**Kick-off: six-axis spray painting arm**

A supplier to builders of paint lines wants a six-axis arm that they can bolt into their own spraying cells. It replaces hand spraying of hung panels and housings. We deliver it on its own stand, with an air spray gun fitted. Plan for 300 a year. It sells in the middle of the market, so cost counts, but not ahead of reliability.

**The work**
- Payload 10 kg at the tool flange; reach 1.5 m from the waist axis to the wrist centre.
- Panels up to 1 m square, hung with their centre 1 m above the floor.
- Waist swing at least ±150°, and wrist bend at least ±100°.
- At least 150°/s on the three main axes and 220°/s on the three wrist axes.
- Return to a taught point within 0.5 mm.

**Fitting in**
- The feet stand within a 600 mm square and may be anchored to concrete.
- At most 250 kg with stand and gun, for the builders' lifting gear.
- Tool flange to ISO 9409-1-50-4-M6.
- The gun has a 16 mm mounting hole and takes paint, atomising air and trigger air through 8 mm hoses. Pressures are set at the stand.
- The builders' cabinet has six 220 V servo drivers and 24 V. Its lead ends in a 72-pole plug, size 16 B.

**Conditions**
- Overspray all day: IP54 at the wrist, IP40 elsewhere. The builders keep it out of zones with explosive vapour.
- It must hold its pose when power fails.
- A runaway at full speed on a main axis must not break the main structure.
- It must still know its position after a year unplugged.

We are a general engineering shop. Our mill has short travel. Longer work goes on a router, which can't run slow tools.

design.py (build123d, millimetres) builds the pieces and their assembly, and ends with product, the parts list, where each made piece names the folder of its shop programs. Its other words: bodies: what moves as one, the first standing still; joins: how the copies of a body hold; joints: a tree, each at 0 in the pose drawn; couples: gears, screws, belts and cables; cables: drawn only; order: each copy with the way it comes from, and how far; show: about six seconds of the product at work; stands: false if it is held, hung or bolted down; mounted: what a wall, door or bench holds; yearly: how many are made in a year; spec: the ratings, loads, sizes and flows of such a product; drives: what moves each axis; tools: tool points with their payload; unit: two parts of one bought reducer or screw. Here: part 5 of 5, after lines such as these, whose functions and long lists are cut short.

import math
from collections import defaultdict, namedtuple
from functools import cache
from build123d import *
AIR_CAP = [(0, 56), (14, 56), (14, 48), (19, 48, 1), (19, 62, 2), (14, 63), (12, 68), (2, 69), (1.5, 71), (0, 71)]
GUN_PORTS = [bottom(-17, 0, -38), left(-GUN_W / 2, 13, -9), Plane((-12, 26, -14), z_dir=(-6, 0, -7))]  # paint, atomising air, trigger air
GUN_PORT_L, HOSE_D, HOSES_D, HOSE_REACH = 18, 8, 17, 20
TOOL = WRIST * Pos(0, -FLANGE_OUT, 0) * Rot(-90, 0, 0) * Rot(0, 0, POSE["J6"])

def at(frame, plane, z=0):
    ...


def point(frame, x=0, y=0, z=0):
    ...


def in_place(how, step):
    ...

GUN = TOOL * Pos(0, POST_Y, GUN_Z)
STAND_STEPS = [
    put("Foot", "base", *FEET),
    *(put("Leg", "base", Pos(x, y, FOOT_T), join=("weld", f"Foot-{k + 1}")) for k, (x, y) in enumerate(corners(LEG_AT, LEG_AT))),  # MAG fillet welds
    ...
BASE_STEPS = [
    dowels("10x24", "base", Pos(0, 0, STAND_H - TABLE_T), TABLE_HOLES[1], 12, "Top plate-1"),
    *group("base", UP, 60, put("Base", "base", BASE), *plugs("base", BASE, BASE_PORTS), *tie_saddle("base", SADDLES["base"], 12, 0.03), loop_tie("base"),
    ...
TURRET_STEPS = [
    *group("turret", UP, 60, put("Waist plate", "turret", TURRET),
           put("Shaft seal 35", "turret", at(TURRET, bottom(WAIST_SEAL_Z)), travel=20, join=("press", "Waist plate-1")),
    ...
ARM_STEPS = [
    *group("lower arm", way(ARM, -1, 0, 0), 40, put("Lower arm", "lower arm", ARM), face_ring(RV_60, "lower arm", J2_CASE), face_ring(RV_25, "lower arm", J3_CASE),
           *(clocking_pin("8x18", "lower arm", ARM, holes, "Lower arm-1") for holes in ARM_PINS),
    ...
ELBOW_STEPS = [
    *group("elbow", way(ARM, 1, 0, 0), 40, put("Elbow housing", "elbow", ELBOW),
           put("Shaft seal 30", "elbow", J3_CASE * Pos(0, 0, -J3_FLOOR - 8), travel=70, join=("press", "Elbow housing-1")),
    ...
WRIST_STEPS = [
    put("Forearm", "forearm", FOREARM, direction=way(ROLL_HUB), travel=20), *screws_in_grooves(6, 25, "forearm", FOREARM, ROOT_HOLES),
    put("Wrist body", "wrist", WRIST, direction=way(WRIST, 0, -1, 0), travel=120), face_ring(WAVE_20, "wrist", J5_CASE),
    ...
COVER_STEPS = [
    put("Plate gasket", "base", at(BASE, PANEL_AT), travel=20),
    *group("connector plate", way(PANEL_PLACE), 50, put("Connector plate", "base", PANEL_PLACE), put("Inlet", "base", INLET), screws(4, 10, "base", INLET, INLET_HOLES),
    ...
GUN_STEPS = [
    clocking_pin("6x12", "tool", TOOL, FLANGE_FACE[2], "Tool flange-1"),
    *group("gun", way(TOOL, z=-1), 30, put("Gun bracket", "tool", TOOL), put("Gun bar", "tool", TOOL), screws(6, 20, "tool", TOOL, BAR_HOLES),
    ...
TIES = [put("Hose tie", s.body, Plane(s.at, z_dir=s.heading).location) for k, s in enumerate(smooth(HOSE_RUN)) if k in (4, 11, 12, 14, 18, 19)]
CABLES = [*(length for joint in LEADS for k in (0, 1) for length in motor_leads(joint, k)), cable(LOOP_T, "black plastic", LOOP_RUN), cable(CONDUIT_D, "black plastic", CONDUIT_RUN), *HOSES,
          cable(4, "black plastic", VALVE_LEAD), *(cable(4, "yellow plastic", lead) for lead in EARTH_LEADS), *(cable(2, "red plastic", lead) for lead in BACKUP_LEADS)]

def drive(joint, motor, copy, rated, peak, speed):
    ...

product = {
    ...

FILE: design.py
    "drives": [  # motor torque x ratio x 0.8 (cycloidal) or 0.7 (strain wave), or the reducer's rating if that is less
        drive("J1", "Motor 1800 W", 1, 600, 1500, 190),
        drive("J2", "Motor 1800 W", 2, 600, 1500, 173),
        drive("J3", "Motor 1000 W", 1, 205, 610, 223),
        drive("J4", "Motor 400 W", 1, 63, 137, 250),  # its bearing is allowed 258 N m of tilt and has 116 at rest: the controller's ramps keep the payload under 1.2 g
        drive("J5", "Motor 200 W", 1, 34, 74, 270),
        {**drive("J6", "Motor 100 W", 1, 17, 43, 336), "with": "J5"},
    ],
    "tools": [{"on": "Tool flange-1", "at": point(TOOL), "payload_kg": 10}],
    # Supply, all from the control cabinet (5 kVA, with the isolator, breakers and 24 V fuses) through the inlet on the base:
    #   motor phases, 220 V from servo drivers 1 to 6: J1 and J2 10 A (30 peak), J3 6 A (18), J4 2.8 A (8.4), J5 1.6 A (4.8), J6 1.1 A (3.3);
    #   each phase of J1 and J2 takes three poles of the inlet, and each of J3 two
    #   brakes, 24 V 3.3 A in all, from each driver's brake output; the stop circuit takes torque and brake supply away, and closes the trigger valve
    #   encoders, 5 V 0.9 A in all, with RS-485 to each driver; 3.6 V 0.6 mA from the two cells, each by its fuse and diode on the battery board, joined to the encoder leads at the inlet
    # Each motor has a power lead (phases, earth, brake pair) to its first plug, and an encoder lead to its second.
    # Phase and earth cores: J1 and J2 1.5 mm2, J3 0.75, J4 0.5, J5 and J6 0.34; none carries more than 8 A/mm2 at rated current.
    # The trigger valve takes 24 V 0.13 A from an output of the cabinet.
    # Earth: connector plate, base and stand each have their screw; turret, elbow and forearm are earthed by their motors, and the gun by its conductive air hose.
    # Paint and air come from the plant to the lower fittings of the regulators and the valve; those supply hoses are left off
    "cables": CABLES,
    "order": [*STAND_STEPS, *BASE_STEPS, *TURRET_STEPS, *ARM_STEPS, *ELBOW_STEPS, *WRIST_STEPS, *COVER_STEPS, *GUN_STEPS, *(in_place("tied", tie) for tie in TIES)],
    "show": [
        {"move": {"J1": -38, "J2": 22, "J3": -12, "J5": -8, "J6": -20}, "seconds": 1},
        {"move": {"J1": 32, "J6": -90}, "seconds": 1.3, "steady": True},
        {"move": {"J2": 30, "J3": 22, "J5": -50}, "seconds": 0.6},
        {"move": {"J1": -38, "J6": -20}, "seconds": 1.3, "steady": True},
        {"move": {"J1": -10, "J2": 42, "J3": 38, "J4": 45, "J5": -120, "J6": -55}, "seconds": 1},
        {"move": {"J1": 0, "J2": 0, "J3": 0, "J4": 0, "J5": 0, "J6": 0}, "seconds": 1.3},
    ],
    "stands": False,
    "mounted": [f"{piece}-{k}" for piece in ("Foot", "Floor anchor") for k in (1, 2, 3, 4)],
    "spec": {"grams": 193000,
             "loads": [{"on": "Tool flange-1", "newtons": 98, "way": [0, 0, -1], "at": point(TOOL)}],
             "mates": [["Tool flange-1", "PCD 50"]],
             "flows": [{"of": "paint", "bar": 3.1, "in": point(at(GUN, GUN_PORTS[0], GUN_PORT_L - 3)), "out": point(GUN, y=2 - AIR_CAP[-1][1])}]},
}
